A supplier to builders of welding lines needs a six-axis arc welding robot on a raised track. The builders fit it over their own jigs, to weld long frames from above. Forklifts load these jigs, so the floor below must stay open. The torch cable must not hang where clamps can catch it.

The robot bolts to a concrete floor, works among spatter and dust, and must hold any pose when power fails. It takes tools to ISO 9409-1-63-4-M6, a torch cable 30 mm thick and ISO 544 S 300 wire spools (15 kg of wire, up to 103 mm wide). The lines from the cabinet and welding source end behind the track, within 1.5 m of its left end. Cabinet and source are supplied separately.

| Target | Value |
|---|---|
| Volume | 120 a year |
| Load on tool flange | 10 kg, centred up to 100 mm ahead and 50 mm off axis |
| Reach, first axis to wrist centre | at least 1.45 m |
| Lowest seam, torch vertical | 1.2 m above floor |
| Usable track travel | at least 2.3 m, at 1 m/s or more |
| Speed, first three axes | at least 200°/s |
| Speed, last two axes, also together | at least 350°/s each |
| Repeatability | 0.1 mm |
| Opening under the track, arm parked | 1.6 m wide, 2.5 m high |
| Width of the arm's last 600 mm | at most 190 mm |
| Mass, installed | at most 1,800 kg |
| Supply | 200 V three-phase, 3 kW mean |
| Protection | IP54 |
| Works cost | €40,000 |

The designer's answer:

**What the jig and the forklift ask**

The arm has to work far down yet leave the floor free. Two load cases size it: the arm stretched level with 10 kg at its end, and an emergency stop of the whole carriage. The load's centre can lie 206 mm from the wrist centre, which is 10 × 9.81 × 0.206 = 20 N m on the wrist.

**On top, underneath or on the side**

The links measure 150 mm shoulder offset, 600 mm upper arm and 860 mm forearm set 200 mm across. Reach is 150 + 600 + √(200² + 860²) = 1,633 mm.

- Standing on the beam, the shoulder would be 3.73 m up, and the wrist centre could come no lower than 2.25 m. That misses the seams.
- Hung below, the turret would leave only 2.17 m of headroom, and the carriage would run into the columns.
- On the beam's front face, the first axis points out level. The shoulder lies 2.85 m up and the wrist centre gets down to 1.37 m. Parked with the upper arm swung up, the lowest point is 2.75 m.

I take the side. The price is that J1 now carries the arm's weight.

**A beam that must not twist**

The stretched arm puts about 1.7 kN m of twist into the beam. A closed box of 400 × 300 × 10 mm turns 0.03 mrad between columns 2.3 m apart, or 0.06 mm at 2 m out. A wide-flange beam of that height has about a hundredth of the torsion constant. A 20 mm wall would add 12,800 mm² × 3.68 m × 7.85 g/cm³ = 370 kg and break the mass limit. The columns stand 138 mm behind the beam's centre, so the carriage passes in front of them.

Beam and columns are sawn S235 hollow sections with laser-cut plates welded on. The rails need straight seats, but machining the whole beam costs too much. Instead, 25 mm bars are welded on in short lengths, and after stress relief they are milled to 15.5 mm and ground in one setting. Shoulders locate the rails and the rack.

**Driving the carriage**

A ball screw of 20 mm lead would need 3,900 rpm for 1.3 m/s, and 3.4 m of 32 mm screw whips far below that. A module 2 rack has no such limit. The 8 N m motor, a 10:1 gearbox and a pinion of 44 mm radius give 8 × 10 / 0.044 = 1,820 N, taken as 1,650 N after losses. That moves about 240 kg at 6.9 m/s², before the rotor's own inertia is counted. At 1.3 m/s the motor turns at 2,820 rpm; 2 m/s would take 4,340 rpm, above its 4,000.

A limit switch on the carriage trips 200 mm before either buffer. I estimate a stopping distance of 170 mm, still to be tested.

**Bringing the lines in at the left**

A cable chain is shortest with its fixed end at the middle of the moving end's travel. With the moving end on the carriage bracket, that point lies 1.72 m from the beam's left end, outside the supply zone. A tow arm shifts the moving end 770 mm left, which puts the fixed end at 0.96 m. Toward the left of the travel, the loop then stands out past the beam's end.

**Torque at J1, J2 and J3**

| Axis | Needs, stretched | Has |
|---|---|---|
| J1 | about 640 N m (estimate, to be tested) | 8 × 102.7 × 0.8 = 657 N m, taken as 650; reducer rated 980 |
| J2 | about 540 N m (estimate, to be tested) | reducer rated 600 |
| J3 | (14 × 0.5 + 4 × 0.88 + 10 × 1.09) × 9.81 = 210 N m | reducer rated 245 |

J1's margin is thin, and it decides three things:

- The spool rides on the turret. At the elbow, its 15.8 kg would add 116 N m.
- The links are aluminium. An iron upper arm with the same walls would add about 16 kg and 70 N m.
- The base does not swing, so it can be grey iron.

Cycloidal reducers with their own main bearings carry these joints. J1's is hollow, and a steel tube with a 49 mm bore guards the lines through it. Eight M12 screws hold the upper arm to J2: 8 × 50 kN × 0.15 × 0.048 m = 2,880 N m of grip, against a 1,500 N m peak.

**A wrist with the cable inside**

The torch cable runs through a 50 mm forearm tube and a 42 mm flange bore, which narrows to 40 mm at its mouth. A fork with one drive in each cheek would reach about 97 mm to either side: ring face at 71, pinion 13.5, lid and plugs 12. That makes 194 mm, and it encloses the cable. With both drives on one side, the forearm is about 165 mm wide and the cable lies open beside it.

J4, J5 and J6 each use a 1 N m motor, a 1.5:1 spur pair and a hypoid set. J4 and J5 give 1 × 60 × 0.7 = 42 N m against 20 from the load. J6 goes on through a mitre pair and gives 26 N m against 5. The three pinion cartridges share sleeve, nuts, bearings and spur gears. Shims set the mesh, and a lock nut preloads each pinion's bearings.

The J6 motor sits behind the J5 motor and drives through a long shaft. Bending J5 also turns the J6 gears, so the J6 motor sees the sum of both speeds: (350 + 350) × 40.5 / 6 = 4,725 rpm, under its 5,000.

**Making 120 a year**

If a die cost €60,000, it would put €500 on each robot in the first year, for one casting. So the links are sand cast in A356-T6, with 3 mm of stock on machined faces. Elbow, forearm and wrist housing use printed sand cores and need no core boxes. Shafts, hubs and seal carriers are turned. Spur gears are hobbed from 42CrMo4 and induction hardened. Flat lids and sheet brackets are laser cut, and the drum shells are vacuum formed ABS. Motors, reducers, hypoid sets, bearings, rails and rack are bought.

**Lines that twist**

The lines lie loose for 0.7 m below the J1 bung, which spreads ±170° to about 240° per metre. The J3 to J6 leads run unbroken in a 22 mm sleeve to a clamp and gland at the elbow. Behind the J4 case the wrist leads lie in flat coils that wind and unwind. Gaskets and sponge bungs shut the rooms in the base, elbow and forearm.

**Putting it up and keeping it running**

Columns and beam come first, then rails, rack, carriage and chain. Base, J1 reducer and turret go on as one unit, followed by the J2 drive and upper arm. Elbow and wrist are built and shimmed on the bench. Covers, feeder, drum and torch come last. The wrist's motors are reached by taking the wrist off at its seam, and the torch cable comes out without opening a gear room.

**Check against the brief**

- Load: missed until the elbow is cast thicker, since it may crack at J3's peak torque. The torque itself is met at J3 and the wrist. J2 carries the load by estimate, and J1 needs nearly all of its 650 N m; both are to be tested. Each kilogram added to the elbow costs J1 about 7 N m, so its sum must be redone with the thicker casting; above 650 N m it needs a stronger motor.
- Reach: met, 1.63 m.
- Lowest seam: met, 0.95 m.
- Travel: met, 2.56 m between the points where the limit switch trips, at 1.3 m/s.
- First three axes: met, slowest 225°/s.
- Last two axes: met, also together. Their single top speeds, 430 and 630°/s, cannot be used at once in opposing turns.
- Holding without power: met. The J1 brake holds 12 × 102.7 = 1,230 N m against about 640, J2's 1,226 against about 540, J3's 403 N m against 210. J4 and J5 hold 78 N m against 20, J6 53 against 5.
- Repeatability: to be tested.
- Opening: met, 1.77 m between foot plates and 2.75 m high.
- Arm width: met, about 165 mm.
- Mass: met, about 1,500 kg.
- Flange: met. Threads, pin, the 40 mm centring bore and the 80 mm outside follow the standard. A 50 mm bore would clear the 42 mm cable way and a 76 mm outside the screws of the bearing retainer behind it, but tools that centre on either would need an adapter. So the bore narrows at its mouth, which the 30 mm cable still passes, and eight notches 2 mm deep in the rim let the retainer's screws in when J6 stands at 10°. The torch adapter centres in the mouth and leaves the cable a 34 mm way.
- Spool and supply position: met. The 50 mm hub takes spools 103 mm wide, and the terminal box sits 1.16 m from the beam's left end.
- Torch cable: it fits the narrowest place, a 31 mm liner. About 0.3 m lies open behind the wrist; if tests show it bowing out to where clamps catch it, it needs a guide.
- Floor: eight M20 anchors hold each column. Their pull in an emergency stop has still to be worked out.
- Mean power and IP54: to be tested. The weak places for IP54 are the forearm's bung, which leaves a slit beside the cable's liner, and the hoods over the J1 and J2 motors. These are open where the lines leave, so the motors in them are bought to IP65, plugs included. Sealant closes the bung's slit once the liner is in. Rails and rack lie open to spatter, and the test must show whether they need covers.
- Cost: not costed. Prices for all parts, the platform and the labour must be added up against the €40,000 before release. Sand casting, printed cores, short rail pads, three motor sizes and the common cartridge serve it.

Weak spots, all still open:

- At J3's peak torque I estimate 67 MPa at the edge of a gland screw's hole in the elbow, against 55 to 60 MPa that the casting endures. The elbow's strength is missed, and a crack could drop the forearm. It must be cast thicker round that hole, until the stress stays well below 55 MPa, and then pass a fatigue test. How thick, and where the leads that bend close behind the hole then run, has still to be worked out.
- The harness sleeve lays itself round the elbow hub near the ends of J3 and wears. It needs a wear guard there, and then an endurance test.
- With the upper arm laid back, J3 cannot use its whole range; the controller must bar the rest.
- Six counterbores in the upper arm run out into cast skin and need scraping by hand.
- The chain's free upper run reaches 1.65 m and must be checked against the supplier's chart.
- Changing the spool at 3 m needs a platform. A wheeled one with steps, guard rails and toe boards comes with the robot; it rolls away to leave the floor open, and adds to the cost.

The model below leaves out the platform, the bung's sealant and the sleeve's guard and doesn't have the thicker elbow yet, and I release it only once these are added and the tests and checks named above are passed.

design.py (build123d, millimetres) builds the pieces and their assembly, and ends with product, the parts list, where each made piece names the folder of its shop programs. Its other words: bodies: what moves as one, the first standing still; joins: how the copies of a body hold; joints: a tree, each at 0 in the pose drawn; stops: copies that meet at the end of a range; loops: pins that close a linkage; couples: gears, screws, belts and cables; cables: drawn only; order: each copy with the way it comes from, and how far; show: about six seconds of the product at work; stands: false if it is held, hung or bolted down; mounted: what a wall, door or bench holds; yearly: how many are made in a year; spec: the ratings, loads, sizes and flows of such a product; drives: what moves each axis; tools: tool points with their payload; tolerances: datums, sizes and fits that matter, by piece. Part 1 of 5:

FILE: design.py
"""Six-axis hollow-wrist arc welding arm, wall mounted on the carriage of a raised track."""

import math
from functools import cache
from typing import NamedTuple

from build123d import *


# ---------------------------------------------------------------- axes and pose
TRACK_HEIGHT = 3000  # floor to the middle of the beam
SHOULDER_OUT, SHOULDER_UP = 150, 450
UPPER_ARM, ELBOW_UP, FOREARM, FLANGE_OUT = 600, 200, 860, 100
J2_POSE, J3_POSE, J4_POSE, J5_POSE, J6_POSE = -85, 4.5, -10, 45, 10

WAYS = {"+x": (1, 0, 0), "-x": (-1, 0, 0), "+y": (0, 1, 0), "-y": (0, -1, 0), "+z": (0, 0, 1), "-z": (0, 0, -1)}


def facing(way, x=0, y=0, z=0):
    """A place whose z points that way; its x is x, or y if the way is along x."""
    return Plane((x, y, z), x_dir=WAYS["+y" if "x" in way else "+x"], z_dir=WAYS[way]).location


# Each link has x forward, y to its left and z up, as the arm would stand on a floor.
HERE = Location()
TRACK = Pos(0, 0, TRACK_HEIGHT)
ROBOT = TRACK * Plane((0, 0, 0), x_dir=WAYS["-z"], z_dir=WAYS["-y"]).location
ARM = ROBOT * Pos(SHOULDER_OUT, 0, SHOULDER_UP) * Rot(0, J2_POSE, 0)
ELBOW = ARM * Pos(0, 0, UPPER_ARM) * Rot(0, -J3_POSE, 0)
ROLL = ELBOW * facing("+x", z=ELBOW_UP)
FORE = ELBOW * Pos(FOREARM, 0, ELBOW_UP) * Rot(J4_POSE, 0, 0)
WRIST = FORE * Rot(0, J5_POSE, 0)
TWIST = WRIST * Rot(J6_POSE, 0, 0) * facing("+x")
TOOL = TWIST * Pos(0, 0, FLANGE_OUT)

# ---------------------------------------------------------------- shop sizes
DRAFT, STOCK, EDGE = 1.5, 3, 0.5  # castings' draft and machining stock; lead-in chamfer
BREAK, SPOT_STOCK = 0.3, 2  # the chamfer on sawn and laser-cut edges; castings' stock under screw heads
SLIP, DOWEL_PLAY, TIGHT = 0.04, 0.1, 0.03  # play of a spigot and of a dowel, on the diameter; a pressed shaft's oversize, on the radius
PITCH = {3: 0.5, 4: 0.7, 5: 0.8, 6: 1, 8: 1.25, 10: 1.5, 12: 1.75, 16: 2, 20: 2.5}
TAP_DRILL = {3: 2.5, 4: 3.3, 5: 4.2, 6: 5, 8: 6.8, 10: 8.5, 12: 10.2, 16: 14, 20: 17.5}
CLEARANCE = {3: 3.4, 4: 4.5, 5: 5.5, 6: 6.6, 8: 9, 10: 11, 12: 13.5, 16: 18, 20: 22}
HEAD = {3: 5.5, 4: 7, 5: 8.5, 6: 10, 8: 13, 10: 16, 12: 18, 16: 24}
COUNTERBORE = {3: 6, 4: 8, 5: 10, 6: 11, 8: 14, 10: 18, 12: 20, 16: 26}
HEX_KEY = {3: 2.5, 4: 3, 5: 4, 6: 5, 8: 6, 10: 8, 12: 10, 16: 14}
DRILL_POINT = 140
NIP, SHIM = 0.2, 0.5  # the gap that lets a ring clamp its bearing; a shim's usual thickness, chosen at assembly
KEYS = {2: (0.8, 1), 3: (1.2, 1.4), 5: (2, 2.3), 6: (2.5, 2.8), 10: (3, 3.3)}  # DIN 6885, by width: how far the key stands proud, and the depth of the hub's keyway
WASHERS = {3: (3.2, 12, 1), 10: (10.5, 20, 2), 12: (13, 24, 2.5)}
THIN_NUTS = {6: (10, 3), 12: (18, 6)}  # ISO 4035
SPONGE_SQUEEZE = 0.5  # a sponge bung's oversize, on the radius
# All screws go in with a sealing thread locker, and the flat joints of the grease and oil rooms with flange sealant


# ---------------------------------------------------------------- sketches and features
def circle_of(count, diameter, first=0, step=None):
    turns = [math.radians(first + k * (step or 360 / count)) for k in range(count)]
    return [(diameter / 2 * math.cos(a), diameter / 2 * math.sin(a)) for a in turns]


def corners_of(width, height):
    return [(sx * width / 2, sy * height / 2) for sx, sy in ((1, 1), (-1, 1), (-1, -1), (1, -1))]


def row_of(count, pitch):
    return [((k - (count - 1) / 2) * pitch, 0) for k in range(count)]


def oblong(x0, x1, y0, y1, radius=0):
    return [(x0, y0, radius), (x1, y0, radius), (x1, y1, radius), (x0, y1, radius)]


def centred(width, height, radius=0):
    return oblong(-width / 2, width / 2, -height / 2, height / 2, radius)


def outline(shape, inset=0):
    """A sketch from a diameter, or from corners (x, y, radius)."""
    with BuildSketch() as sketch:
        if isinstance(shape, (int, float)):
            Circle(shape / 2 - inset)
        else:
            points = [corner[:2] for corner in shape]
            area = sum(a[0] * b[1] - b[0] * a[1] for a, b in zip(points, points[1:] + points[:1]))
            Polygon(*points[::1 if area > 0 else -1], align=None)
            for x, y, radius in (corner for corner in shape if any(corner[2:])):
                fillet(sketch.vertices().sort_by_distance((x, y, 0))[0], radius)
            if inset:
                offset(amount=-inset, kind=Kind.INTERSECTION)
    return sketch.sketch


def pad(at, shape, height, draft=0, top=0, foot=0, inset=0):
    """An extrusion with draft, and with rounded top and foot edges."""
    with BuildPart() as part:
        extrude(outline(shape, inset), height, taper=draft)
        if top:
            fillet(part.edges().group_by(Axis.Z)[-1], top)
        if foot:
            fillet(part.edges().group_by(Axis.Z)[0], foot)
    return part.part.moved(at)


def brick(x0, x1, y0, y1, z0, z1, radius=0):
    return pad(Pos(0, 0, z0), oblong(x0, x1, y0, y1, radius), z1 - z0)


def fused(*bodies):
    with BuildPart() as part:
        for body in bodies:
            add(body)
    return part.part


def lofted(sections, ruled=False):
    """A body through (place, corners) sections."""
    with BuildPart() as part:
        loft([outline(shape).face().moved(at) for at, shape in sections], ruled=ruled)
    return part.part


class Round(NamedTuple):
    """A turned shape: steps (diameter, from, to) along z, outside and inside; a fourth number ends a cone."""
    outer: list
    inner: list = ()
    edge: float = EDGE
    grooves: list = ()  # outside: (root diameter, from, to)

    def profile(self):
        """The half section as (radius, z), with its square outer corners chamfered."""
        ends = lambda steps: [p for d, z0, z1, *cone in steps for p in ((d / 2, z0), ((cone or [d])[0] / 2, z1))]
        inner = self.inner or [(0, self.outer[0][1], self.outer[-1][2])]
        ring = [Vector(p) for p in dict.fromkeys(ends(self.outer) + ends(inner)[::-1])]
        points = []
        for before, corner, after in zip(ring[-1:] + ring, ring, ring[1:] + ring[:1]):
            a, b = corner - before, after - corner
            size = min(self.edge, a.length / 2.5, b.length / 2.5)
            if corner.X > 0 and size >= 0.15 and a.normalized().cross(b.normalized()).Z > 0.99:
                points += [corner - a.normalized() * size, corner + b.normalized() * size]
            else:
                points.append(corner)
        return [(p.X, p.Y) for p in points]


def turned(shape, at=HERE):
    with BuildPart() as part:
        with BuildSketch(Plane.XZ):
            Polygon(*shape.profile(), align=None)
            for root, z0, z1 in shape.grooves:
                add(outline(oblong(root / 2, root, z0, z1)), mode=Mode.SUBTRACT)
        revolve(axis=Axis.Z)
    return part.part.moved(at)


class Seat(NamedTuple):
    """A milled face or bore: its floor, its diameter or corners, and how high above the floor it is cleared."""
    floor: Location
    shape: object
    height: float
    lead_in: float = 0  # height of a fitting bore's chamfered mouth


def mill(seats):
    for seat in seats:
        add(pad(seat.floor, seat.shape, seat.height), mode=Mode.SUBTRACT)
        if seat.lead_in:
            mouth = Round([(seat.shape - 2 * EDGE, seat.lead_in - 2 * EDGE, seat.lead_in, seat.shape + 2 * EDGE)], edge=0)
            add(turned(mouth, seat.floor), mode=Mode.SUBTRACT)


class Rim(NamedTuple):
    """The edge of a milled face, round a boss or a hollow of that diameter or those corners."""
    face: Location
    shape: object
    hollow: bool = False
    size: float = EDGE


def chamfer_rims(rims):
    for face, shape, hollow, size in rims:
        under = face * Pos(0, 0, -2 * size)
        if hollow:
            add(pad(under, shape, 2 * size, -45, inset=size), mode=Mode.SUBTRACT)
        else:
            add(pad(under, shape, 2 * size, inset=-2 * size) - pad(under, shape, 2 * size, 45, inset=-size), mode=Mode.SUBTRACT)


def break_edges(faces):
    chamfer([edge for face in faces for edge in face.outer_wire().edges()], BREAK)


class Drilled(NamedTuple):
    """A hole that goes down from its place."""
    at: Location
    d: float
    depth: float
    tap: int = 0
    thread: float = 0  # depth of the thread
    bore: float = 0  # a counterbore, which rises from the place by sunk
    sunk: float = 0
    cone: float = 0  # a countersink's diameter
    reamed: bool = False
    fine: float = 0  # a fine thread's pitch


@cache
def hole_shape(d, depth, tap, thread, bore, sunk, cone, *_):
    point = d / 2 / math.tan(math.radians(DRILL_POINT / 2))
    neck = thread or (cone and (cone - d) / 2)
    steps = [(0, -depth - point, -depth, d), (d, -depth, -neck)]
    steps += [(tap, -neck, 0)] if tap else [(d, -neck, 0, cone)] if cone else []
    return turned(Round(steps + ([(bore, 0, sunk)] if sunk else []), edge=0))


def drill(holes):
    add([hole_shape(*hole[1:]).moved(hole.at) for hole in holes], mode=Mode.SUBTRACT)


def tap_hole(at, size, thread, fine=0):
    return Drilled(at, size - fine if fine else TAP_DRILL[size], thread + 2 * PITCH[size], size, thread, fine=fine)


SCREWED = []


class Screws:
    """One screwed joint. The heads bear on z = 0 of each seat, and the thread begins a grip below it."""

    def __init__(self, size, length, grip, seats, spots=((0, 0),), kind="Cap screw", washer=False):
        self.size, self.length, self.grip, self.kind, self.washer = size, length, grip, kind, washer and WASHERS[size]
        self.piece = f"{kind} M{size}x{length}"
        self.sets = [[seat * Pos(*spot) for spot in spots] for seat in (seats if isinstance(seats, list) else [seats])]
        self.places = [place for group in self.sets for place in group]
        before = sum(len(joint.places) for joint in SCREWED if joint.piece == self.piece)
        self.copies = [f"{self.piece}-{before + k + 1}" for k in range(len(self.places))]
        before = sum(len(joint.washers) for joint in SCREWED if joint.size == size)
        self.washers = [f"Washer M{size}-{before + k + 1}" for k in range(len(self.places) * washer)]
        SCREWED.append(self)

    def within(self, piece, only):
        return [piece.inverse() * place for place in (self.places if only is None else self.sets[only])]

    def through(self, piece, sunk=0, only=None, under=0):
        """Clearance holes in the piece that lies at that place, and begins so far under the heads."""
        cone = 2.3 * self.size if self.kind == "Countersunk screw" else 0
        bore, under = (self.washer[1] + 2, self.washer[2]) if self.washer else (COUNTERBORE[self.size], under)
        return [Drilled(at * Pos(0, 0, -under), CLEARANCE[self.size], self.grip - under + 0.5, bore=sunk and bore, sunk=sunk, cone=cone)
                for at in self.within(piece, only)]

    def tapped(self, piece, wall=0, only=None):
        """Tapped holes in the piece that lies at that place: blind, or through a wall."""
        thread = wall + 2 * PITCH[self.size] if wall else math.ceil(self.length - self.grip + 1.5 * PITCH[self.size])
        return [tap_hole(at * Pos(0, 0, -self.grip), self.size, thread) for at in self.within(piece, only)]


def dowel_holes(places, piece, d, depth, flip=False):
    return [Drilled(piece.inverse() * at * Rot(180 * flip, 0, 0), d, depth, reamed=True) for at in places]


def zero_mark(at):
    """One of two gauge holes that line up across a joint at its zero; they tell the motor's turn, and its encoder the rest"""
    return [Drilled(at, 3, 1.5)]


class Gear(NamedTuple):
    module: float
    teeth: int
    z0: float
    z1: float

    @property
    def radius(self):
        return self.module * self.teeth / 2

    @property
    def tip(self):
        return self.module * (self.teeth + 2)


PRESSURE_ANGLE, BACKLASH = 20, 0.05


def cut_teeth(gear):
    """Cuts the involute gaps; a tooth stands on +x."""
    involute = lambda a: math.tan(a) - a
    angle = math.radians(PRESSURE_ANGLE)
    base, root, out = gear.radius * math.cos(angle), gear.radius - 1.25 * gear.module, gear.tip / 2 + 0.2
    half = lambda r: (math.pi * gear.module / 2 + BACKLASH) / (2 * gear.radius) - involute(angle) + involute(math.acos(min(base / r, 1)))
    point = lambda r, side: (r * math.cos(half(r)), side * r * math.sin(half(r)))
    low = max(base, root)
    with BuildSketch() as gap:
        with BuildLine():
            for side in (1, -1):
                ThreePointArc(point(low, side), point((low + out) / 2, side), point(out, side))
            Polyline(*dict.fromkeys([point(low, 1), point(root, 1), point(root, -1), point(low, -1)]))
            Line(point(out, 1), point(out, -1))
        make_face()
    cutter = extrude(gap.sketch, gear.z1 - gear.z0, dir=(0, 0, 1), mode=Mode.PRIVATE)
    with PolarLocations(0, gear.teeth, 180 / gear.teeth):
        add(cutter.moved(Pos(0, 0, gear.z0)), mode=Mode.SUBTRACT)


# ---------------------------------------------------------------- standard parts
@cache
def make_screw(kind, size, length):
    with BuildPart() as screw:
        shank = [(0.8 * size, -length, 0.1 * size - length, size), (size, 0.1 * size - length, 0)]
        if kind in ("Hex bolt", "Anchor bolt"):
            add(turned(Round(shank, edge=0)))
            with BuildSketch():
                RegularPolygon(0.75 * size, 6, major_radius=False)
            extrude(amount=0.625 * size)
        else:
            top, key = (size, HEX_KEY[size]) if kind == "Cap screw" else (0, size / 2)
            add(turned(Round(shank, edge=0)))
            if kind == "Cap screw":
                add(turned(Round([(HEAD[size], 0, 0.9 * size), (HEAD[size], 0.9 * size, size, 0.9 * HEAD[size])], edge=0)))
            if kind == "Countersunk screw":
                add(turned(Round([(size, -0.62 * size, 0, 2.24 * size)], edge=0)))
            with BuildSketch(Plane.XY.offset(top)):
                RegularPolygon(key / 2, 6, major_radius=False)
            extrude(amount=-0.5 * size, mode=Mode.SUBTRACT)
    return screw.part


def screws(kind, size, length):
    return [place * make_screw(kind, size, length) for joint in SCREWED if joint.piece == f"{kind} M{size}x{length}" for place in joint.places]


def make_dowel(d, length):
    with BuildPart() as dowel:
        add(turned(Round([(d, 0, length)])))
    return dowel.part


def make_washer(size):
    bore, outside, thick = size
    with BuildPart() as washer:
        add(turned(Round([(outside, 0, thick)], [(bore, 0, thick)], 0)))
    return washer.part


def washers(size):
    return [place * Pos(0, 0, -joint.washer[2]) * make_washer(joint.washer) for joint in SCREWED if joint.washer and joint.size == size for place in joint.places]


def make_thin_nut(size):
    flats, height = THIN_NUTS[size]
    with BuildPart() as nut:
        with BuildSketch():
            RegularPolygon(flats / 2, 6, major_radius=False)
            Circle(size / 2, mode=Mode.SUBTRACT)
        extrude(amount=height)
    return nut.part


def make_bearing_ring(size, outer, deep_groove=False):
    bore, outside, width = size
    split, play = bore + 0.42 * (outside - bore), 0.03 * outer
    race = [(split + 2 * play, 0, 0.3 * width - play), (split + 0.2 * (outside - bore) + 2 * play, 0.3 * width - play, 0.7 * width + play), (split + 2 * play, 0.7 * width + play, width)]
    if deep_groove:
        race = [(bore + (0.36 if outer else 0.32) * (outside - bore), 0, width)]
    with BuildPart() as ring:
        add(turned(Round([(outside, 0, width)], race, 0.3) if outer else Round(race, [(bore, 0, width)], 0.3)))
    return ring.part


def make_lip_seal(size):
    shaft, outside, width = size
    with BuildPart() as seal:
        add(turned(Round([(outside, 0, width)], [(shaft + 2, 0, width - 1, shaft), (shaft, width - 1, width)], 0.3)))
    return seal.part


def wear_sleeve(seal, length):
    """The hardened, plunge-ground track for a lip seal on a soft shaft"""
    return seal[0] - 1, seal[0], length


def make_wear_sleeve(size):
    shaft, outside, length = size
    return make_washer((shaft - 2 * TIGHT, outside, length))


O_RING_CORD, O_RING_GROOVE, O_RING_WIDTH = 2, 1.5, 2.8  # squeezed 25%, in a groove that it fills to 75%


def o_ring_groove(bore, z):
    """In a spigot that fits that bore."""
    return bore - 2 * O_RING_GROOVE, z - O_RING_WIDTH / 2, z + O_RING_WIDTH / 2


def make_o_ring(bore):
    with BuildPart() as ring:
        Torus((bore + O_RING_CORD) / 2, O_RING_CORD / 2)
    return ring.part


LUG_THICK, LUG_BARREL, LUG_LENGTH, LOCK_WASHER = 1, 6, 18, (6.4, 11, 0.7)


def earth_screw(lug):
    grip = LUG_THICK + LOCK_WASHER[2]
    return Screws(6, 10, grip, lug * Pos(0, 0, grip))


def make_earth_lug():
    with BuildPart() as lug:
        with BuildSketch():
            Circle(5.5)
            Rectangle(LUG_LENGTH, 5, align=(Align.MIN, Align.CENTER))
            Circle(3.25, mode=Mode.SUBTRACT)
        extrude(amount=LUG_THICK)
        add(pad(facing("-x", LUG_LENGTH, 0, (LUG_THICK + LUG_BARREL) / 2), LUG_BARREL, 8))
    return lug.part


def make_buffer(size):
    """A rubber buffer on a threaded stud."""
    d, height, stud, length = size
    with BuildPart() as buffer:
        add(pad(HERE, d, height, top=3))
        add(pad(facing("-z"), stud, length))
    return buffer.part


PLUG, OIL_GLASS = (8, 8, 1, 13, 3), (12, 8, 1.5, 22, 4)  # thread, its length and pitch, head, its height
PLUG_SEAT = 18


def plug_holes(places, piece, wall, size=PLUG):
    thread, _, pitch, *_ = size
    return [tap_hole(piece.inverse() * at, thread, wall + 2 * pitch, pitch) for at in places]


def make_plug(size):
    thread, length, _, head, height = size
    with BuildPart() as plug:
        add(turned(Round([(thread, -length, 0), (head, 0, height)], edge=0.3)))
        with BuildSketch(Plane.XY.offset(height)):
            RegularPolygon(head / 4, 6)
        extrude(amount=1 - height, mode=Mode.SUBTRACT)
    return plug.part


# ---------------------------------------------------------------- servomotors
class Motor(NamedTuple):
    """The flange face is z = 0, and the shaft points to +z with its key on +x."""
    side: float
    pilot: float
    pilot_height: float
    circle: float
    screw: int
    flange: float
    stator: float
    brake: float
    encoder: float
    shaft: float
    reach: float
    key: float  # width
    compact: bool = False  # its plugs lie flat on the -x side, and their leads leave to the rear

    @property
    def spots(self):
        return circle_of(4, self.circle, 45)

    @property
    def length(self):
        return self.stator + self.brake + self.encoder

    @property
    def shoulder(self):
        return self.pilot_height + 1

    def section(self, cut):
        h, c = self.side / 2, self.side / 2 - cut
        return [(h, -c), (h, c), (c, h), (-c, h), (-h, c), (-h, -c), (-c, -h), (c, -h)]

    @property
    def waist(self):
        return self.section(self.side - (self.circle - HEAD[self.screw] - 2) / math.sqrt(2))

    @property
    def power_plug(self):
        if self.compact:
            return facing("-x", -self.side / 2 - PLUG_HEIGHT, 8, 7 - self.stator)
        return facing("+y", 0, self.side / 2 + PLUG_HEIGHT, 18 - self.stator)

    @property
    def encoder_plug(self):
        if self.compact:
            return facing("-x", -self.side / 2 - PLUG_HEIGHT, -4, self.encoder / 2 - self.length)
        return facing("+y", 0, 0.3 * self.side + PLUG_HEIGHT, self.encoder / 2 - self.length)


PLUG_HEIGHT = 10
LARGE_MOTOR = Motor(130, 110, 6, 145, 8, 12, 100, 35, 32, 22, 45, 6)
MEDIUM_MOTOR = Motor(90, 80, 6, 100, 6, 10, 80, 28, 26, 14, 32, 5)
SMALL_MOTOR = Motor(60, 50, 3, 70, 5, 7, 57, 26, 20, 9, 25, 3, compact=True)
SHAFT_END_SCREW = 5


def shaft_end_hole(motor):
    return [tap_hole(Pos(0, 0, motor.reach), SHAFT_END_SCREW, 12)]


def make_motor_stator(motor):
    journal, room = motor.shaft + 3.06, 0.6 * motor.side + 1
    with BuildPart() as stator:
        extrude(outline(motor.section(0.07 * motor.side)), -motor.flange)
        extrude(outline(motor.waist), -motor.stator)
        add(turned(Round([(motor.pilot - SLIP, -1, motor.pilot_height)])))
        add(turned(Round([(journal, -motor.stator, 6 - motor.stator), (room, 6 - motor.stator, -motor.flange), (journal, -motor.flange, motor.pilot_height)], edge=0)), mode=Mode.SUBTRACT)
        add(pad(motor.power_plug * Rot(180, 0, 0), centred(16, 14, 1) if motor.compact else centred(26, 22, 4), PLUG_HEIGHT + 1))
        drill([Drilled(Pos(*spot), CLEARANCE[motor.screw], motor.flange) for spot in motor.spots])
    return stator.part


def make_motor_rotor(motor):
    journal, back, front = motor.shaft + 3, 6.1 - motor.stator, -motor.flange - 0.1
    with BuildPart() as rotor:
        add(turned(Round([(journal, 10 - motor.length, back), (0.6 * motor.side, back, front), (journal, front, motor.shoulder), (motor.shaft, motor.shoulder, motor.reach)], edge=0.3)))
        add_key(motor.shaft, motor.key, 12, motor.reach - 2)
        if not motor.compact:
            drill(shaft_end_hole(motor))
    return rotor.part


def make_motor_brake(motor):
    with BuildPart() as brake:
        with BuildSketch(Plane.XY.offset(-motor.stator)):
            add(outline(motor.waist))
            Circle(motor.shaft / 2 + 1.8, mode=Mode.SUBTRACT)
        extrude(amount=-motor.brake)
    return brake.part


def make_motor_encoder(motor):
    back = facing("-z", z=motor.encoder - motor.length)
    with BuildPart() as encoder:
        add(pad(back, motor.waist, 4))
        add(pad(back, (0.8 if motor.compact else 0.62) * motor.side, motor.encoder, 3, top=4))
        add(pad(motor.encoder_plug * Rot(180, 0, 0), centred(18, 12, 2), PLUG_HEIGHT + 12))
        add(pad(back, motor.shaft + 3.6, motor.encoder - 9), mode=Mode.SUBTRACT)
    return encoder.part


def motor_screws(motor, at, length, corners=range(4)):
    return Screws(motor.screw, length, motor.flange, at * facing("-z", z=-motor.flange), [motor.spots[k] for k in corners])


def add_key(shaft, key, z0, z1):
    add(brick(0, shaft / 2 + KEYS[key][0], -key / 2, key / 2, z0, z1))


def cut_keyway(shaft, key, z0, z1):
    add(brick(0, shaft / 2 + KEYS[key][1], -key / 2, key / 2, z0, z1), mode=Mode.SUBTRACT)


UNDER_FLANGE = Pos(0, 0, O_RING_GROOVE / 2)  # a motor's O-ring


def o_ring_recess(motor, at, piece):
    """Round the motor's pilot, where its flange squeezes the O-ring."""
    return Seat(piece.inverse() * at * facing("-z", z=O_RING_GROOVE), motor.pilot + 2 * O_RING_WIDTH, O_RING_GROOVE + 1)


# ---------------------------------------------------------------- cycloidal reducers
class Reducer(NamedTuple):
    """The carrier's output face is z = 0, and the motor lies toward +z."""
    carrier: float
    body: float
    flange: float
    seat: float  # the flange's face toward the motor
    thick: float
    length: float
    bore: list

    @property
    def o_ring(self):
        return self.body - 2 * O_RING_GROOVE

    @property
    def groove(self):
        return self.seat + 4

    def race(self, play):
        a, b = 14 - play, self.length - 12 + play
        return [(self.carrier - SLIP + 2 * play, 0, a), (self.carrier + 10 + 2 * play, a, b), (self.carrier - SLIP + 2 * play, b, self.length)]


CARRIER_PILOT = 4
J1_SLEEVE, CENTRE_GEAR_BORE = 94, 66
J1_REDUCER = Reducer(170, 210, 250, 59, 20, 74, [(73, 0, 49.9), (J1_SLEEVE + 6.1, 49.9, 58.1), (J1_SLEEVE + 0.06, 58.1, 74)])
J2_REDUCER = Reducer(128, 156, 186, 60, 20, 70, [(23, 0, 36), (38, 36, 70)])
J3_REDUCER = Reducer(90, 110, 133, 54, 20, 62, [(17, 0, 40), (28, 40, 62)])


def make_reducer_case(reducer, holes):
    body, back = reducer.body - SLIP, reducer.seat - reducer.thick
    with BuildPart() as case:
        add(turned(Round([(body, CARRIER_PILOT + 2, back), (reducer.flange, back, reducer.seat), (body, reducer.seat, reducer.length)],
                         edge=0.3, grooves=[o_ring_groove(reducer.body, reducer.groove)])))
        add(turned(Round(reducer.race(0.04), edge=0)), mode=Mode.SUBTRACT)
        drill(holes)
    return case.part


def make_reducer_carrier(reducer, holes):
    with BuildPart() as carrier:
        add(turned(Round(reducer.race(0), reducer.bore)))
        drill(holes)
    return carrier.part


INPUT_GEAR_GRIP = 20


def make_input_gear(reducer, motor, span):
    """The reducer's input gear, keyed on the motor's shaft; span is from the motor's flange to the carrier's face."""
    (stem, _, step), (sleeve, _, _) = reducer.bore
    seat = motor.reach + INPUT_GEAR_GRIP
    with BuildPart() as gear:
        add(turned(Round([(sleeve - 2, 8, span - step - 1), (stem - 1, span - step - 1, span - 6)],
                         [(motor.shaft, 8, motor.reach), (CLEARANCE[SHAFT_END_SCREW], motor.reach, seat), (COUNTERBORE[SHAFT_END_SCREW], seat, span - 6)])))
        cut_keyway(motor.shaft, motor.key, 8, motor.reach)
    return gear.part


# ================================================================ TRACK
# y = 0 is the carriage's front face; heights are from the middle of the beam.
TRAVEL = (-230, 2730)  # from buffer to buffer
BEAM_LENGTH, BEAM_MIDDLE = 3680, 1140
BEAM_DEPTH, BEAM_HEIGHT, BEAM_WALL, TUBE_CORNER = 300, 400, 10, 20
GROUND_OFF = 0.5
# The pads for rails and rack are cut on the welded beam, from bar with 9.5 to spare for its bow and twist. They lie end to end, in lengths that the mill can travel
PAD_BAR, PAD_SCREWS, PAD_GAP = 25, 4, 1
CARRIAGE_THICK, BLOCK_HEIGHT, PAD_THICK, PAD_SHOULDER = 24, 42, 15.5, 4.5
PAD_FACE = CARRIAGE_THICK + BLOCK_HEIGHT
BEAM_FACE = PAD_FACE + PAD_THICK
BEAM_BACK = BEAM_FACE + BEAM_DEPTH
BEAM_AT = TRACK * Pos(BEAM_MIDDLE, BEAM_FACE + BEAM_DEPTH / 2, 0)
END_PLATE_THICK, VENT = 8, 10
END_PLATES = [BEAM_AT * facing("-x", -BEAM_LENGTH / 2), BEAM_AT * facing("+x", BEAM_LENGTH / 2)]

COLUMN_SIDE, COLUMN_WALL, COLUMN_SPAN, COLUMN_Y = 350, 8, 2300, 370
CAP_SIDE, CAP_THICK, SEAT_THICK, CAP_BOLT_SQUARE = 530, 20, 25, 460
CAP_UNDERSIDE = TRACK_HEIGHT - BEAM_HEIGHT / 2 - SEAT_THICK - CAP_THICK
COLUMN_LENGTH = CAP_UNDERSIDE - CAP_THICK
COLUMNS = [Pos(BEAM_MIDDLE + x, COLUMN_Y, 0) for x, _ in row_of(2, COLUMN_SPAN)]
CAP_SPOTS = corners_of(CAP_BOLT_SQUARE, CAP_BOLT_SQUARE) + circle_of(4, CAP_BOLT_SQUARE)
GUSSET, GUSSET_THICK, GUSSET_SPACING = [(12, 0), (82, 0), (82, 15), (12, 230), (0, 230), (0, 12)], 12, 150
GUSSETS = [column * end * Rot(0, 0, side) * facing("-y", COLUMN_SIDE / 2, y + GUSSET_THICK / 2)
           for column in COLUMNS for end in (Pos(0, 0, CAP_THICK), facing("-z", z=CAP_UNDERSIDE)) for side in (0, 90, 180, 270) for y, _ in row_of(2, GUSSET_SPACING)]
CAP_BOLTS = Screws(20, 40, CAP_THICK, [column * facing("-z", z=CAP_UNDERSIDE) for column in COLUMNS], CAP_SPOTS, "Hex bolt")
ANCHORS = Screws(20, 20, CAP_THICK, [column * Pos(0, 0, CAP_THICK) for column in COLUMNS], CAP_SPOTS, "Anchor bolt")  # drawn down to the floor
SEAT_PLATES = [column * Pos(0, 0, CAP_UNDERSIDE + CAP_THICK) for column in COLUMNS]
SEAT_PLATE_HOLES = CAP_BOLTS.tapped(SEAT_PLATES[0], SEAT_THICK, only=0)

# Size 30 profile rails and flanged blocks, to ISO 12090-1.
# The welded beam is stress relieved and straightened; its pads are then milled out of their bars, with 5 of stock on the shoulders and 9.5 on the seats, and ground in one setting.
RAIL_SPACING, RAIL_LENGTH, RAIL_WIDTH, RAIL_HEIGHT, RAIL_PITCH, RAIL_PAD_WIDTH = 314, 3480, 28, 26, 80, 50
RAILS = [TRACK * facing("-y", BEAM_MIDDLE, PAD_FACE, z) for z, _ in row_of(2, RAIL_SPACING)]
RAIL_HOLES = RAIL_LENGTH // RAIL_PITCH + 1
RAIL_SCREWS = Screws(8, 25, 14, [rail * Pos(0, 0, 14) for rail in RAILS], row_of(RAIL_HOLES, RAIL_PITCH))
RAIL_PADS = [rail * Pos(*spot) for rail in RAILS for spot in row_of(RAIL_HOLES // PAD_SCREWS, PAD_SCREWS * RAIL_PITCH)]
RAIL_PAD_LENGTH, RAIL_PAD_HOLES = PAD_SCREWS * RAIL_PITCH - PAD_GAP, RAIL_SCREWS.tapped(RAIL_PADS[0], PAD_THICK)[:PAD_SCREWS]
BLOCKS = [TRACK * facing("-y", x, PAD_FACE, z) for x in (40, -255) for z, _ in row_of(2, RAIL_SPACING)]
BLOCK_SCREWS = Screws(10, 25, 13, [block * Pos(0, 0, BLOCK_HEIGHT + 13) for block in BLOCKS], corners_of(52, 72))

TRACK_PINION, FELT_PINION = Gear(2, 44, 42, 68), Gear(2, 17, 19, 41)
PINION_X, RACK_TEETH, RACK_HOLES, RACK_SIDE, RACK_HOLE_UP, RACK_PAD_WIDTH, RACK_PAD_EDGE = -225, 480, 24, 24, 14, 30, -8
RACK_PITCH = math.pi * TRACK_PINION.module
RACK_LENGTH = RACK_TEETH * RACK_PITCH
RACK_MIDDLE = PINION_X + 199 * RACK_PITCH
RACK_AT = TRACK * facing("-y", RACK_MIDDLE, PAD_FACE, TRACK_PINION.radius)
RACK_SCREWS = Screws(6, 35, RACK_SIDE, RACK_AT * Pos(0, RACK_HOLE_UP, RACK_SIDE), row_of(RACK_HOLES, RACK_LENGTH / RACK_HOLES))
RACK_PADS = [RACK_AT * Pos(x, RACK_HOLE_UP) for x, _ in row_of(RACK_HOLES // PAD_SCREWS, PAD_SCREWS * RACK_LENGTH / RACK_HOLES)]
RACK_BACK = RACK_SIDE - TRACK_PINION.module - RACK_HOLE_UP  # from the screws to the shoulder that backs the rack
RACK_PAD_LENGTH, RACK_PAD_HOLES = RACK_LENGTH // len(RACK_PADS) - PAD_GAP, RACK_SCREWS.tapped(RACK_PADS[0], PAD_THICK)[:PAD_SCREWS]

CARRIAGE_LEFT, CARRIAGE_RIGHT, CARRIAGE_HEIGHT = -310, 148, 430
CARRIAGE_AT = TRACK * facing("-y")
TRACK_BUFFER, STOP_BAR = (40, 30, 8, 12), 50
BUFFERS = [TRACK * facing("+x", CARRIAGE_LEFT + TRAVEL[0] - TRACK_BUFFER[1], CARRIAGE_THICK / 2),
           TRACK * facing("-x", CARRIAGE_RIGHT + TRAVEL[1] + TRACK_BUFFER[1], CARRIAGE_THICK / 2)]
STOP_ENDS = (-STOP_BAR / 2, BEAM_FACE - CARRIAGE_THICK / 2)
STOP_HOLES = [tap_hole(HERE, TRACK_BUFFER[2], TRACK_BUFFER[3] + 2)]
SWITCH_X, SWITCH_UP, SWITCH_THREAD, SWITCH_PITCH = -168, 105, 12, 1  # its thread and lock nut set the gap
# From full speed the carriage runs 65 while contactors and brake drop, and 105 more on the brake, the rotor's inertia included.
CAM_LENGTH, CAM_THICK, CAM_LEAD = 240, 20, 200  # the switch trips so far before the buffer
SWITCH_AT = CARRIAGE_AT * Pos(SWITCH_X, SWITCH_UP)
CAMS = [TRACK * facing("-y", SWITCH_X + end + inward * (CAM_LEAD - CAM_LENGTH / 2), BEAM_FACE, SWITCH_UP) for end, inward in zip(TRAVEL, (1, -1))]

CHAIN_Y, CHAIN_WIDTH, CHAIN_HEIGHT, CHAIN_PITCH, CHAIN_WALL, CHAIN_BAR, CHAIN_EYE, CHAIN_PIN, CHAIN_PLAY = 480, 120, 64, 70, 8, 4, 48, 24, 0.3
CHAIN_FIXED_X, TRAY_UP, CHAIN_LIFT, CHAIN_SWING = 260, 55, 3, (-2, 28)
LOWER_LINKS, BENT_LINKS, UPPER_LINKS = 23, 8, 4  # the fixed end lies at the middle of the moving end's travel
CHAIN_LOW = TRAY_UP + CHAIN_LIFT + CHAIN_HEIGHT / 2  # middle of the lower run


def chain_bend(k, rolled=0):
    """The angle at link k's pins, once the bend has rolled on by so many links."""
    return 180 / BENT_LINKS if 0 <= k + rolled - LOWER_LINKS < BENT_LINKS else 0


LINKS = [TRACK * facing("+y", CHAIN_FIXED_X + CHAIN_PITCH / 2, CHAIN_Y, CHAIN_LOW) * Rot(0, 0, 180)]
while len(LINKS) < LOWER_LINKS + BENT_LINKS + UPPER_LINKS:
    LINKS.append(LINKS[-1] * Pos(CHAIN_PITCH, 0) * Rot(0, 0, chain_bend(len(LINKS))))
CHAIN_MOVING_X, _, CHAIN_TOP = (TRACK.inverse() * LINKS[-1] * Pos(CHAIN_PITCH / 2, CHAIN_HEIGHT / 2 + CHAIN_LIFT)).position  # under the moving end
CHAIN_PLATE = CHAIN_BAR + 2 * CHAIN_LIFT
TRAY_THICK, TRAY_LENGTH, TRAY_WIDTH, TRAY_SIDE, TRAY_TAIL, TRAY_ARM_PITCH = 2, 1320, 140, 45, 60, 440  # it reaches past the beam's end, toward the loop
TRAY_AT = TRACK * Pos(CHAIN_FIXED_X + TRAY_TAIL - TRAY_LENGTH / 2, CHAIN_Y, TRAY_UP - TRAY_THICK)
TRAY_ARMS = [TRACK * Pos(CHAIN_FIXED_X - TRAY_ARM_PITCH + x, CHAIN_Y, TRAY_UP - TRAY_THICK) for x, _ in row_of(3, TRAY_ARM_PITCH)]
TRAY_ARM_THICK = 20
CHAIN_FIXED_SCREWS = Screws(6, 20, CHAIN_PLATE + TRAY_THICK, TRACK * Pos(CHAIN_FIXED_X, CHAIN_Y, TRAY_UP + CHAIN_PLATE), circle_of(2, 88, 90))
TRAY_ARM_HOLES = CHAIN_FIXED_SCREWS.tapped(TRAY_ARMS[2], TRAY_ARM_THICK)
BRACKET_THICK, BRACKET_BEND, BRACKET_WIDTH, BRACKET_FOOT = 8, 10, 100, 135
CHAIN_BRACKET_X, CHAIN_BRACKET_THICK, CHAIN_BRACKET_BEND = -230, 12, 20
TOW_THICK, TOW_WIDTH, TOW_SIDE, TOW_NOSE, WELD_LAND = 5, 140, 30, 20, 10  # the tow arm reaches from the bracket to the chain's moving end
TOW_LENGTH = CHAIN_BRACKET_X + BRACKET_WIDTH / 2 + WELD_LAND - CHAIN_MOVING_X + TOW_NOSE
TOW_WINDOW, TOW_WINDOWS, TOW_WINDOW_PITCH, TOW_MIDDLE = (110, 80, 10), 4, 150, 385
TOW_WINDOW_SPOTS = [(TOW_MIDDLE + x, y) for x, y in row_of(TOW_WINDOWS, TOW_WINDOW_PITCH)]
TOW_AT = TRACK * Pos(CHAIN_MOVING_X, CHAIN_Y, CHAIN_TOP - TOW_THICK)
CHAIN_BRACKET_AT = TRACK * Pos(CHAIN_BRACKET_X, -CHAIN_BRACKET_THICK, CHAIN_TOP - TOW_THICK)
CHAIN_BRACKET_LEGS = (CHAIN_Y + TOW_WIDTH / 2 + WELD_LAND + CHAIN_BRACKET_THICK, CHAIN_TOP - TOW_THICK - BRACKET_FOOT)
CHAIN_MOVING_SCREWS = Screws(6, 16, CHAIN_PLATE, TRACK * Pos(CHAIN_MOVING_X, CHAIN_Y, CHAIN_TOP + CHAIN_PLATE), circle_of(2, 88, 90))
CHAIN_BRACKET_SCREWS = Screws(8, 25, CHAIN_BRACKET_THICK, CARRIAGE_AT * Pos(CHAIN_BRACKET_X, RAIL_SPACING / 2, CHAIN_BRACKET_THICK), row_of(3, 30))
RELIEF_FOOT, RELIEF_JAWS, RELIEF_PEG, PEG_PLAY = (40, 112, 10), (14, 50), 10, 0.4  # two clamps take the cables' pull and hold them clear of the tow arm
RELIEF_SPOTS = [(TOW_MIDDLE + x, y) for x, y in row_of(2, TOW_WINDOWS * TOW_WINDOW_PITCH)]
RELIEFS = [TOW_AT * Pos(*spot, TOW_THICK) for spot in RELIEF_SPOTS]
RELIEF_SCREWS = Screws(6, 16, RELIEF_FOOT[2], [at * Pos(-RELIEF_JAWS[0] / 2, 0, RELIEF_FOOT[2]) for at in RELIEFS], circle_of(2, 88, 90))
TOW_HOLES = CHAIN_MOVING_SCREWS.tapped(TOW_AT, TOW_THICK) + RELIEF_SCREWS.tapped(TOW_AT, TOW_THICK)

TERMINAL_BOX_AT = TRACK * facing("+y", 460, BEAM_BACK, CHAIN_LOW)  # the cabinet's cables end here
TERMINAL_BOX_SCREWS = Screws(6, 16, 6, TERMINAL_BOX_AT * Pos(0, 0, 6), circle_of(2, 110, 90))
BEAM_EARTH_AT = TERMINAL_BOX_AT * Pos(120, 0) * Rot(0, 0, 180)
BEAM_EARTH_SCREW = earth_screw(BEAM_EARTH_AT)
BEAM_HOLES = TERMINAL_BOX_SCREWS.tapped(BEAM_AT, BEAM_WALL) + BEAM_EARTH_SCREW.tapped(BEAM_AT, BEAM_WALL)

# The track drive stands beside the base, and comes off to the front with its pinion on
GEARBOX_AT = TRACK * facing("+y", PINION_X)
GEARBOX_PILOT, GEARBOX_SHAFT, GEARBOX_KEY, GEARBOX_SHOULDER, GEARBOX_FLANGE = 100, 32, 10, 28, 13
GEARBOX_INPUT = facing("+y", 0, -90, -115) * Rot(0, 0, -90)
TRACK_MOTOR_AT = GEARBOX_AT * GEARBOX_INPUT
GEARBOX_SCREWS = Screws(8, 25, GEARBOX_FLANGE, GEARBOX_AT * facing("-z", z=-GEARBOX_FLANGE), corners_of(146, 90))
TRACK_MOTOR_SCREWS = motor_screws(LARGE_MOTOR, TRACK_MOTOR_AT, 25)
GEARBOX_HOLES = GEARBOX_SCREWS.through(GEARBOX_AT) + TRACK_MOTOR_SCREWS.tapped(GEARBOX_AT)
TRACK_PINION_BLANK = Round([(56, GEARBOX_SHOULDER, TRACK_PINION.z0), (TRACK_PINION.tip, TRACK_PINION.z0, TRACK_PINION.z1)], [(GEARBOX_SHAFT, GEARBOX_SHOULDER, TRACK_PINION.z1)])
TRACK_PINION_LOCK = Screws(6, 10, 0, GEARBOX_AT * facing("-x", -GEARBOX_SHAFT / 2 - 10, 0, GEARBOX_SHOULDER + 7), kind="Set screw")
TRACK_PINION_HOLES = [tap_hole(facing("-x", -28, 0, GEARBOX_SHOULDER + 7), 6, 15)]
MESH_TRAVEL, JACK_BLOCK, JACK_DOWN, JACK_REACH = 0.5, (50, 16, 16), 72, 12  # the gearbox slides on its screws, and a jack screw sets the pinion's backlash
JACK_AT = CARRIAGE_AT * Pos(PINION_X, -JACK_DOWN)
JACK_BLOCK_SCREWS = Screws(6, 25, JACK_BLOCK[2], JACK_AT * Pos(0, 0, JACK_BLOCK[2]), row_of(2, 32))
JACK_SCREW = Screws(6, 30, 0, JACK_AT * facing("-y", 0, JACK_REACH - 30, JACK_BLOCK[2] / 2), kind="Set screw")
JACK_NUT_ON_BLOCK = facing("-y", 0, -JACK_BLOCK[1] / 2, JACK_BLOCK[2] / 2)
JACK_HOLES = [*JACK_BLOCK_SCREWS.through(JACK_AT), tap_hole(JACK_NUT_ON_BLOCK, JACK_SCREW.size, JACK_BLOCK[1] + 2)]
FELT_AT = TRACK * facing("+y", PINION_X + TRACK_PINION.radius + FELT_PINION.radius, CARRIAGE_THICK)
FELT_AXLE, FELT_STUD = 12, (8, 12)

# The arm's foot: 283 square, with four M16 on a 250 square.
BASE_SIDE, BASE_BOLT_SQUARE, BASE_FOOT = 283, 250, 22
BASE_BOLTS = Screws(16, 45, BASE_FOOT, ROBOT * Pos(0, 0, BASE_FOOT), corners_of(BASE_BOLT_SQUARE, BASE_BOLT_SQUARE))
BASE_DOWEL = (10, 24)
BASE_DOWELS = [ROBOT * Pos(85, 128), ROBOT * Pos(70, -128)]
CARRIAGE_OUTLINE = oblong(CARRIAGE_LEFT, CARRIAGE_RIGHT, -CARRIAGE_HEIGHT / 2, CARRIAGE_HEIGHT / 2, 5)
CARRIAGE_SEATS = [Seat(Pos(PINION_X, 0, -CARRIAGE_THICK - 0.5), GEARBOX_PILOT + 2 * MESH_TRAVEL, CARRIAGE_THICK + 1)]
GEARBOX_TAPS = [hole._replace(depth=CARRIAGE_THICK + 0.5) for hole in GEARBOX_SCREWS.tapped(CARRIAGE_AT)]
CARRIAGE_HOLES = [*BLOCK_SCREWS.through(CARRIAGE_AT, CARRIAGE_THICK - BLOCK_SCREWS.grip), *GEARBOX_TAPS, *JACK_BLOCK_SCREWS.tapped(CARRIAGE_AT),
                  *BASE_BOLTS.tapped(CARRIAGE_AT, CARRIAGE_THICK), *CHAIN_BRACKET_SCREWS.tapped(CARRIAGE_AT), *dowel_holes(BASE_DOWELS, CARRIAGE_AT, BASE_DOWEL[0], 14),
                  tap_hole(Pos(SWITCH_X, SWITCH_UP), SWITCH_THREAD, CARRIAGE_THICK + 3, SWITCH_PITCH), tap_hole(CARRIAGE_AT.inverse() * FELT_AT, FELT_STUD[0], FELT_STUD[1] + 2)]
CARRIAGE_MOUTHS = [Rim(Pos(PINION_X, 0), CARRIAGE_SEATS[0].shape, True, BREAK), *[Rim(hole.at * Pos(0, 0, hole.sunk), hole.bore, True, BREAK) for hole in CARRIAGE_HOLES if hole.sunk]]


def make_column():
    with BuildPart() as column:
        with BuildSketch():
            RectangleRounded(COLUMN_SIDE, COLUMN_SIDE, TUBE_CORNER)
            offset(amount=-COLUMN_WALL, mode=Mode.SUBTRACT)
        extrude(amount=COLUMN_LENGTH)
    return column.part


def make_column_plate():
    """Cap and foot alike; the middle hole vents the column while it is welded."""
    with BuildPart() as plate:
        with BuildSketch():
            RectangleRounded(CAP_SIDE, CAP_SIDE, 10)
            with Locations((0, 0), *CAP_SPOTS):
                Circle(CLEARANCE[CAP_BOLTS.size] / 2, mode=Mode.SUBTRACT)
        extrude(amount=CAP_THICK)
        break_edges(plate.faces().filter_by(Plane.XY))
    return plate.part


def make_gusset():
    with BuildPart() as gusset:
        extrude(outline(GUSSET), GUSSET_THICK)
    return gusset.part


def make_seat_plate():
    with BuildPart() as plate:
        extrude(outline(centred(CAP_SIDE, CAP_SIDE, 10)), SEAT_THICK)
        break_edges(plate.faces().filter_by(Plane.XY))
        drill(SEAT_PLATE_HOLES)
    return plate.part


def make_beam():
    with BuildPart() as beam:
        with BuildSketch(Plane.YZ):
            RectangleRounded(BEAM_DEPTH, BEAM_HEIGHT, TUBE_CORNER)
            offset(amount=-BEAM_WALL, mode=Mode.SUBTRACT)
        extrude(amount=BEAM_LENGTH / 2, both=True)
        break_edges(beam.faces().filter_by(Plane.YZ))
        drill(BEAM_HOLES)
    return beam.part


def make_end_plate():
    with BuildPart() as plate:
        with BuildSketch():
            RectangleRounded(BEAM_DEPTH - BEAM_WALL, BEAM_HEIGHT - BEAM_WALL, TUBE_CORNER - BEAM_WALL / 2)
            Circle(VENT / 2, mode=Mode.SUBTRACT)  # vent
        extrude(amount=END_PLATE_THICK)
        break_edges(plate.faces().filter_by(Plane.XY))
    return plate.part


def make_rail_pad():
    with BuildPart() as bar:
        extrude(outline(centred(RAIL_PAD_LENGTH, RAIL_PAD_WIDTH)), -PAD_THICK)
        add(brick(-RAIL_PAD_LENGTH / 2, RAIL_PAD_LENGTH / 2, -RAIL_PAD_WIDTH / 2, -RAIL_WIDTH / 2, 0, PAD_SHOULDER))  # the rail rests on this shoulder
        drill(RAIL_PAD_HOLES)
    return bar.part

def make_rack_pad():
    with BuildPart() as bar:
        add(brick(-RACK_PAD_LENGTH / 2, RACK_PAD_LENGTH / 2, RACK_PAD_EDGE, RACK_PAD_EDGE + RACK_PAD_WIDTH, -PAD_THICK, 0))
        add(brick(-RACK_PAD_LENGTH / 2, RACK_PAD_LENGTH / 2, RACK_BACK, RACK_PAD_EDGE + RACK_PAD_WIDTH, 0, PAD_SHOULDER))  # this shoulder backs the rack
        drill(RACK_PAD_HOLES)
    return bar.part


def rail_section(play=0):
    w = RAIL_WIDTH / 2 + play
    side = [(w - 1, 0), (w, 1), (w, 9), (w - 4, 13), (w - 4, 16), (w, 20), (w, RAIL_HEIGHT - 2), (w - 2, RAIL_HEIGHT + play)]
    return side + [(-y, z) for y, z in side[::-1]]


def make_guide_rail():
    with BuildPart() as rail:
        add(pad(facing("+x", -RAIL_LENGTH / 2), rail_section(), RAIL_LENGTH))
        drill(RAIL_SCREWS.through(RAILS[0], RAIL_HEIGHT - RAIL_SCREWS.grip, only=0))
    return rail.part


def make_guide_block():
    with BuildPart() as block:
        add(brick(-49, 49, -30, 30, 6, BLOCK_HEIGHT - 2, 2))  # ball returns and wipers
        add(brick(-35, 35, -45, 45, BLOCK_HEIGHT - 16, BLOCK_HEIGHT))
        add(pad(facing("+x", -50), rail_section(0.04), 100), mode=Mode.SUBTRACT)
        drill(BLOCK_SCREWS.tapped(BLOCKS[0], only=0))
    return block.part


def make_rack():
    """The pitch line is y = 0, and the teeth point to -y. Its three lengths butt in tooth gaps and are drawn as one"""
    module, slope = TRACK_PINION.module, math.tan(math.radians(PRESSURE_ANGLE))
    half = lambda y: (RACK_PITCH / 2 + BACKLASH) / 2 - y * slope
    with BuildPart() as rack:
        add(brick(-RACK_LENGTH / 2, RACK_LENGTH / 2, -module, RACK_SIDE - module, 0, RACK_SIDE))
        chamfer(rack.edges().filter_by(Axis.X).group_by(Axis.Y)[-1], 1)
        drill(RACK_SCREWS.through(RACK_AT))
        gap = pad(HERE, [(side * half(y * module), y * module) for side, y in ((-1, -1.1), (1, -1.1), (1, 1.25), (-1, 1.25))], RACK_SIDE)
        with Locations(*row_of(RACK_TEETH + 1, RACK_PITCH)):
            add(gap, mode=Mode.SUBTRACT)
    return rack.part


def make_stop_block():
    with BuildPart() as block:
        extrude(outline(oblong(*STOP_ENDS, -STOP_BAR / 2, STOP_BAR / 2)), -STOP_BAR)
        drill(STOP_HOLES)
    return block.part


def make_switch_cam():
    with BuildPart() as cam:
        extrude(outline(centred(CAM_LENGTH, 30, 3)), CAM_THICK)
    return cam.part


def make_overtravel_switch():
    with BuildPart() as switch:
        add(turned(Round([(SWITCH_THREAD, CAM_THICK + 2 - BEAM_FACE, 14)])))
        with BuildSketch():
            RegularPolygon(8.5, 6, major_radius=False)  # lock nut
        extrude(amount=4)
    return switch.part


def angle_section(a, b, thick, radius):
    """A bent angle whose heel is the origin, with legs a along x and b along y (either may be negative)."""
    tx, ty = math.copysign(thick, a), math.copysign(thick, b)
    return [(0, 0, radius + thick), (a, 0), (a, ty), (tx, ty, radius), (tx, b), (0, b)]


def cut_edges(sheet, thick):
    """The edges between the cut faces of a bent sheet and its two sides."""
    cut = [face for face in sheet.faces() if any(abs(edge.length - thick) < 0.001 for edge in face.edges())]
    return [edge for face in cut for edge in face.edges() if abs(edge.length - thick) > 0.001]


def channel_section(width, side, thick):
    """A bent channel that stands on y = 0, open upward."""
    w, t = width / 2, thick
    return [(-w, 0, 2 * t), (w, 0, 2 * t), (w, side), (w - t, side), (w - t, t, t), (t - w, t, t), (t - w, side), (-w, side)]


def make_chain_tray():
    with BuildPart() as tray:
        add(pad(facing("+x", -TRAY_LENGTH / 2), channel_section(TRAY_WIDTH, TRAY_SIDE, TRAY_THICK), TRAY_LENGTH))
        chamfer(cut_edges(tray, TRAY_THICK), BREAK)
        drill(CHAIN_FIXED_SCREWS.through(TRAY_AT))
    return tray.part


def make_tray_arm():
    with BuildPart() as arm:
        extrude(outline([(-50, BEAM_BACK - CHAIN_Y), (50, BEAM_BACK - CHAIN_Y), (25, TRAY_WIDTH / 2 + 10, 5), (-25, TRAY_WIDTH / 2 + 10, 5)]), -TRAY_ARM_THICK)
        drill(TRAY_ARM_HOLES)
    return arm.part


def make_chain_bracket():
    with BuildPart() as bracket:
        add(pad(facing("+x", -BRACKET_WIDTH / 2), angle_section(CHAIN_BRACKET_LEGS[0], -CHAIN_BRACKET_LEGS[1], CHAIN_BRACKET_THICK, CHAIN_BRACKET_BEND), BRACKET_WIDTH))
        chamfer(cut_edges(bracket, CHAIN_BRACKET_THICK), BREAK)
        drill(CHAIN_BRACKET_SCREWS.through(CHAIN_BRACKET_AT))
    return bracket.part


def make_tow_arm():
    with BuildPart() as arm:
        add(pad(facing("+x", -TOW_NOSE), channel_section(TOW_WIDTH, TOW_SIDE, TOW_THICK), TOW_LENGTH))
        with BuildSketch():
            with Locations(*TOW_WINDOW_SPOTS):
                RectangleRounded(*TOW_WINDOW)
            with Locations(*RELIEF_SPOTS):
                Circle((RELIEF_PEG + PEG_PLAY) / 2)
        extrude(amount=TOW_THICK, mode=Mode.SUBTRACT)
        chamfer(cut_edges(arm, TOW_THICK), BREAK)
        drill(TOW_HOLES)
    return arm.part


def make_strain_relief_clamp():
    """Its two rubber-lined jaws are drawn as one, shut on the cables"""
    (length, width, foot), (thick, height) = RELIEF_FOOT, RELIEF_JAWS
    with BuildPart() as clamp:
        extrude(outline(centred(length, width, 4)), foot)
        add(brick(length / 2 - thick, length / 2, -width / 2, width / 2, foot, height, 4))
        add(turned(Round([(RELIEF_PEG, -TOW_THICK, foot / 2)], edge=1)))
        with BuildSketch(Plane.YZ):
            for d, lane in CHAIN_LANES.values():
                with Locations((lane, CHAIN_LIFT + CHAIN_HEIGHT / 2)):
                    Circle(d / 2)
        extrude(amount=length, mode=Mode.SUBTRACT)
        drill(RELIEF_SCREWS.through(RELIEFS[0], only=0))
    return clamp.part


def make_chain_link(plate=0, holes=()):
    """Its pins snap into the eyes of the link before, and y points into the bend. An end link has a plate, to which the cables are tied."""
    half, cheek, inside = CHAIN_HEIGHT / 2, (CHAIN_WALL - CHAIN_PLAY) / 2, CHAIN_WIDTH / 2 - CHAIN_WALL
    back, front = (half * math.tan(math.radians(abs(stop) / 2)) for stop in CHAIN_SWING)
    with BuildPart() as link:
        add(pad(Pos(0, 0, inside), [(0, 0), (back, -half), (CHAIN_PITCH - back, -half), (CHAIN_PITCH, 0), (CHAIN_PITCH - front, half), (front, half)], CHAIN_WALL))  # its shoulders are the stops
        for end in (Pos(0, 0, inside), facing("-z", CHAIN_PITCH, 0, CHAIN_WIDTH / 2)):
            add(pad(end, CHAIN_EYE, cheek))
            add(pad(end * Pos(0, 0, cheek), CHAIN_EYE + 2 * CHAIN_PLAY, CHAIN_WALL), mode=Mode.SUBTRACT)
        add(pad(Pos(0, 0, inside), CHAIN_PIN, CHAIN_WALL))
        add(pad(Pos(CHAIN_PITCH, 0, inside), CHAIN_PIN + CHAIN_PLAY, CHAIN_WALL), mode=Mode.SUBTRACT)
        mirror(about=Plane.XY)
        with Locations(*[(CHAIN_PITCH / 2, side * (half - CHAIN_BAR / 2)) for side in ([plate] if plate else (1, -1))]):
            Box(40, CHAIN_BAR + 2 * CHAIN_LIFT * abs(plate), 2 * inside)  # cross bars
        if holes:
            drill(holes)
    return link.part


def make_terminal_box():
    with BuildPart() as box:
        extrude(outline(centred(30, 130, 5)), TERMINAL_BOX_SCREWS.grip)
        add(pad(HERE, centred(120, 90, 6), 160, top=4))
        drill(TERMINAL_BOX_SCREWS.through(TERMINAL_BOX_AT))
    return box.part


def make_carriage_plate():
    with BuildPart() as plate:
        extrude(outline(CARRIAGE_OUTLINE), -CARRIAGE_THICK)
        break_edges(plate.faces().filter_by(Plane.XY))
        mill(CARRIAGE_SEATS)
        drill(CARRIAGE_HOLES)
        chamfer_rims(CARRIAGE_MOUTHS)
    return plate.part


def make_jack_block():
    with BuildPart() as block:
        extrude(outline(centred(*JACK_BLOCK[:2])), JACK_BLOCK[2])
        drill(JACK_HOLES)
    return block.part


def gearbox_shaft(play=0):
    return Round([(70 + 2 * play, -96 - play, -20 + play), (45 + 2 * play, -20 + play, GEARBOX_SHOULDER), (GEARBOX_SHAFT, GEARBOX_SHOULDER, TRACK_PINION.z1)], edge=0 if play else EDGE)


def gearbox_input(play=0):
    return Round([(46 + 2 * play, 8 - play, 30 + play), (36 + 2 * play, 30 + play, 100 + play)], edge=0)


def make_gearbox_case():
    with BuildPart() as case:
        add(turned(Round([(116, -52, -1), (GEARBOX_PILOT - SLIP, -1, 12)])))
        extrude(outline(centred(162, 2 * (JACK_DOWN - JACK_REACH), 8)), -GEARBOX_FLANGE)
        add(pad(GEARBOX_INPUT, centred(LARGE_MOTOR.side, LARGE_MOTOR.side, 10), 152, top=8))
        add([turned(gearbox_shaft(0.04)), turned(gearbox_input(0.04), GEARBOX_INPUT)], mode=Mode.SUBTRACT)
        add(turned(Round([(LARGE_MOTOR.pilot, 0, LARGE_MOTOR.pilot_height + 0.5), (34, LARGE_MOTOR.pilot_height + 0.5, 9)], edge=0), GEARBOX_INPUT), mode=Mode.SUBTRACT)
        add(pad(Pos(0, 0, -102), 30, 8), mode=Mode.SUBTRACT)
        drill(GEARBOX_HOLES)
    return case.part


def make_gearbox_output():
    with BuildPart() as shaft:
        add(turned(gearbox_shaft()))
        add_key(GEARBOX_SHAFT, GEARBOX_KEY, GEARBOX_SHOULDER + 3, TRACK_PINION.z1 - 3)
    return shaft.part


def make_gearbox_input():
    with BuildPart() as shaft:
        add(turned(gearbox_input()))
        add(pad(HERE, LARGE_MOTOR.shaft, LARGE_MOTOR.reach + 2), mode=Mode.SUBTRACT)
        cut_keyway(LARGE_MOTOR.shaft, LARGE_MOTOR.key, 0, LARGE_MOTOR.reach)
    return shaft.part


def make_track_pinion():
    with BuildPart() as pinion:
        add(turned(TRACK_PINION_BLANK))
        cut_teeth(TRACK_PINION)
        cut_keyway(GEARBOX_SHAFT, GEARBOX_KEY, GEARBOX_SHOULDER, TRACK_PINION.z1)
        drill(TRACK_PINION_HOLES)
    return pinion.part


def make_felt_pinion():
    with BuildPart() as pinion:
        add(turned(Round([(FELT_PINION.tip - 1, FELT_PINION.z0, FELT_PINION.z1)], [(FELT_AXLE + 0.1, FELT_PINION.z0, FELT_PINION.z1)], 0)))
        cut_teeth(FELT_PINION)
    return pinion.part


def make_felt_axle():
    with BuildPart() as axle:
        add(turned(Round([(FELT_STUD[0], -FELT_STUD[1], 0), (18, 0, FELT_PINION.z0 - 0.1), (FELT_AXLE, FELT_PINION.z0 - 0.1, FELT_PINION.z1 + 0.1), (18, FELT_PINION.z1 + 0.1, FELT_PINION.z1 + 3)])))
    return axle.part


# ================================================================ BASE AND J1
BASE_DRUM, BASE_WALL, BASE_TOP, BASE_DECK = 276, 7, 251, 178
J1_FACE, J1_CASE_CIRCLE = 196, 232  # the reducer's carrier on the base, and the screws of its case
J1_REDUCER_AT = ROBOT * Pos(0, 0, J1_FACE)
TURRET_FACE = J1_FACE + J1_REDUCER.seat
DECK, J1_MOTOR_FACE, J1_ROOM_TOP = 316, 318, 293
J1_PINION, CENTRE_GEAR = Gear(1.5, 34, 28, 45), Gear(1.5, 95, 0, 14)
J1_MOTOR_X = -J1_PINION.radius - CENTRE_GEAR.radius
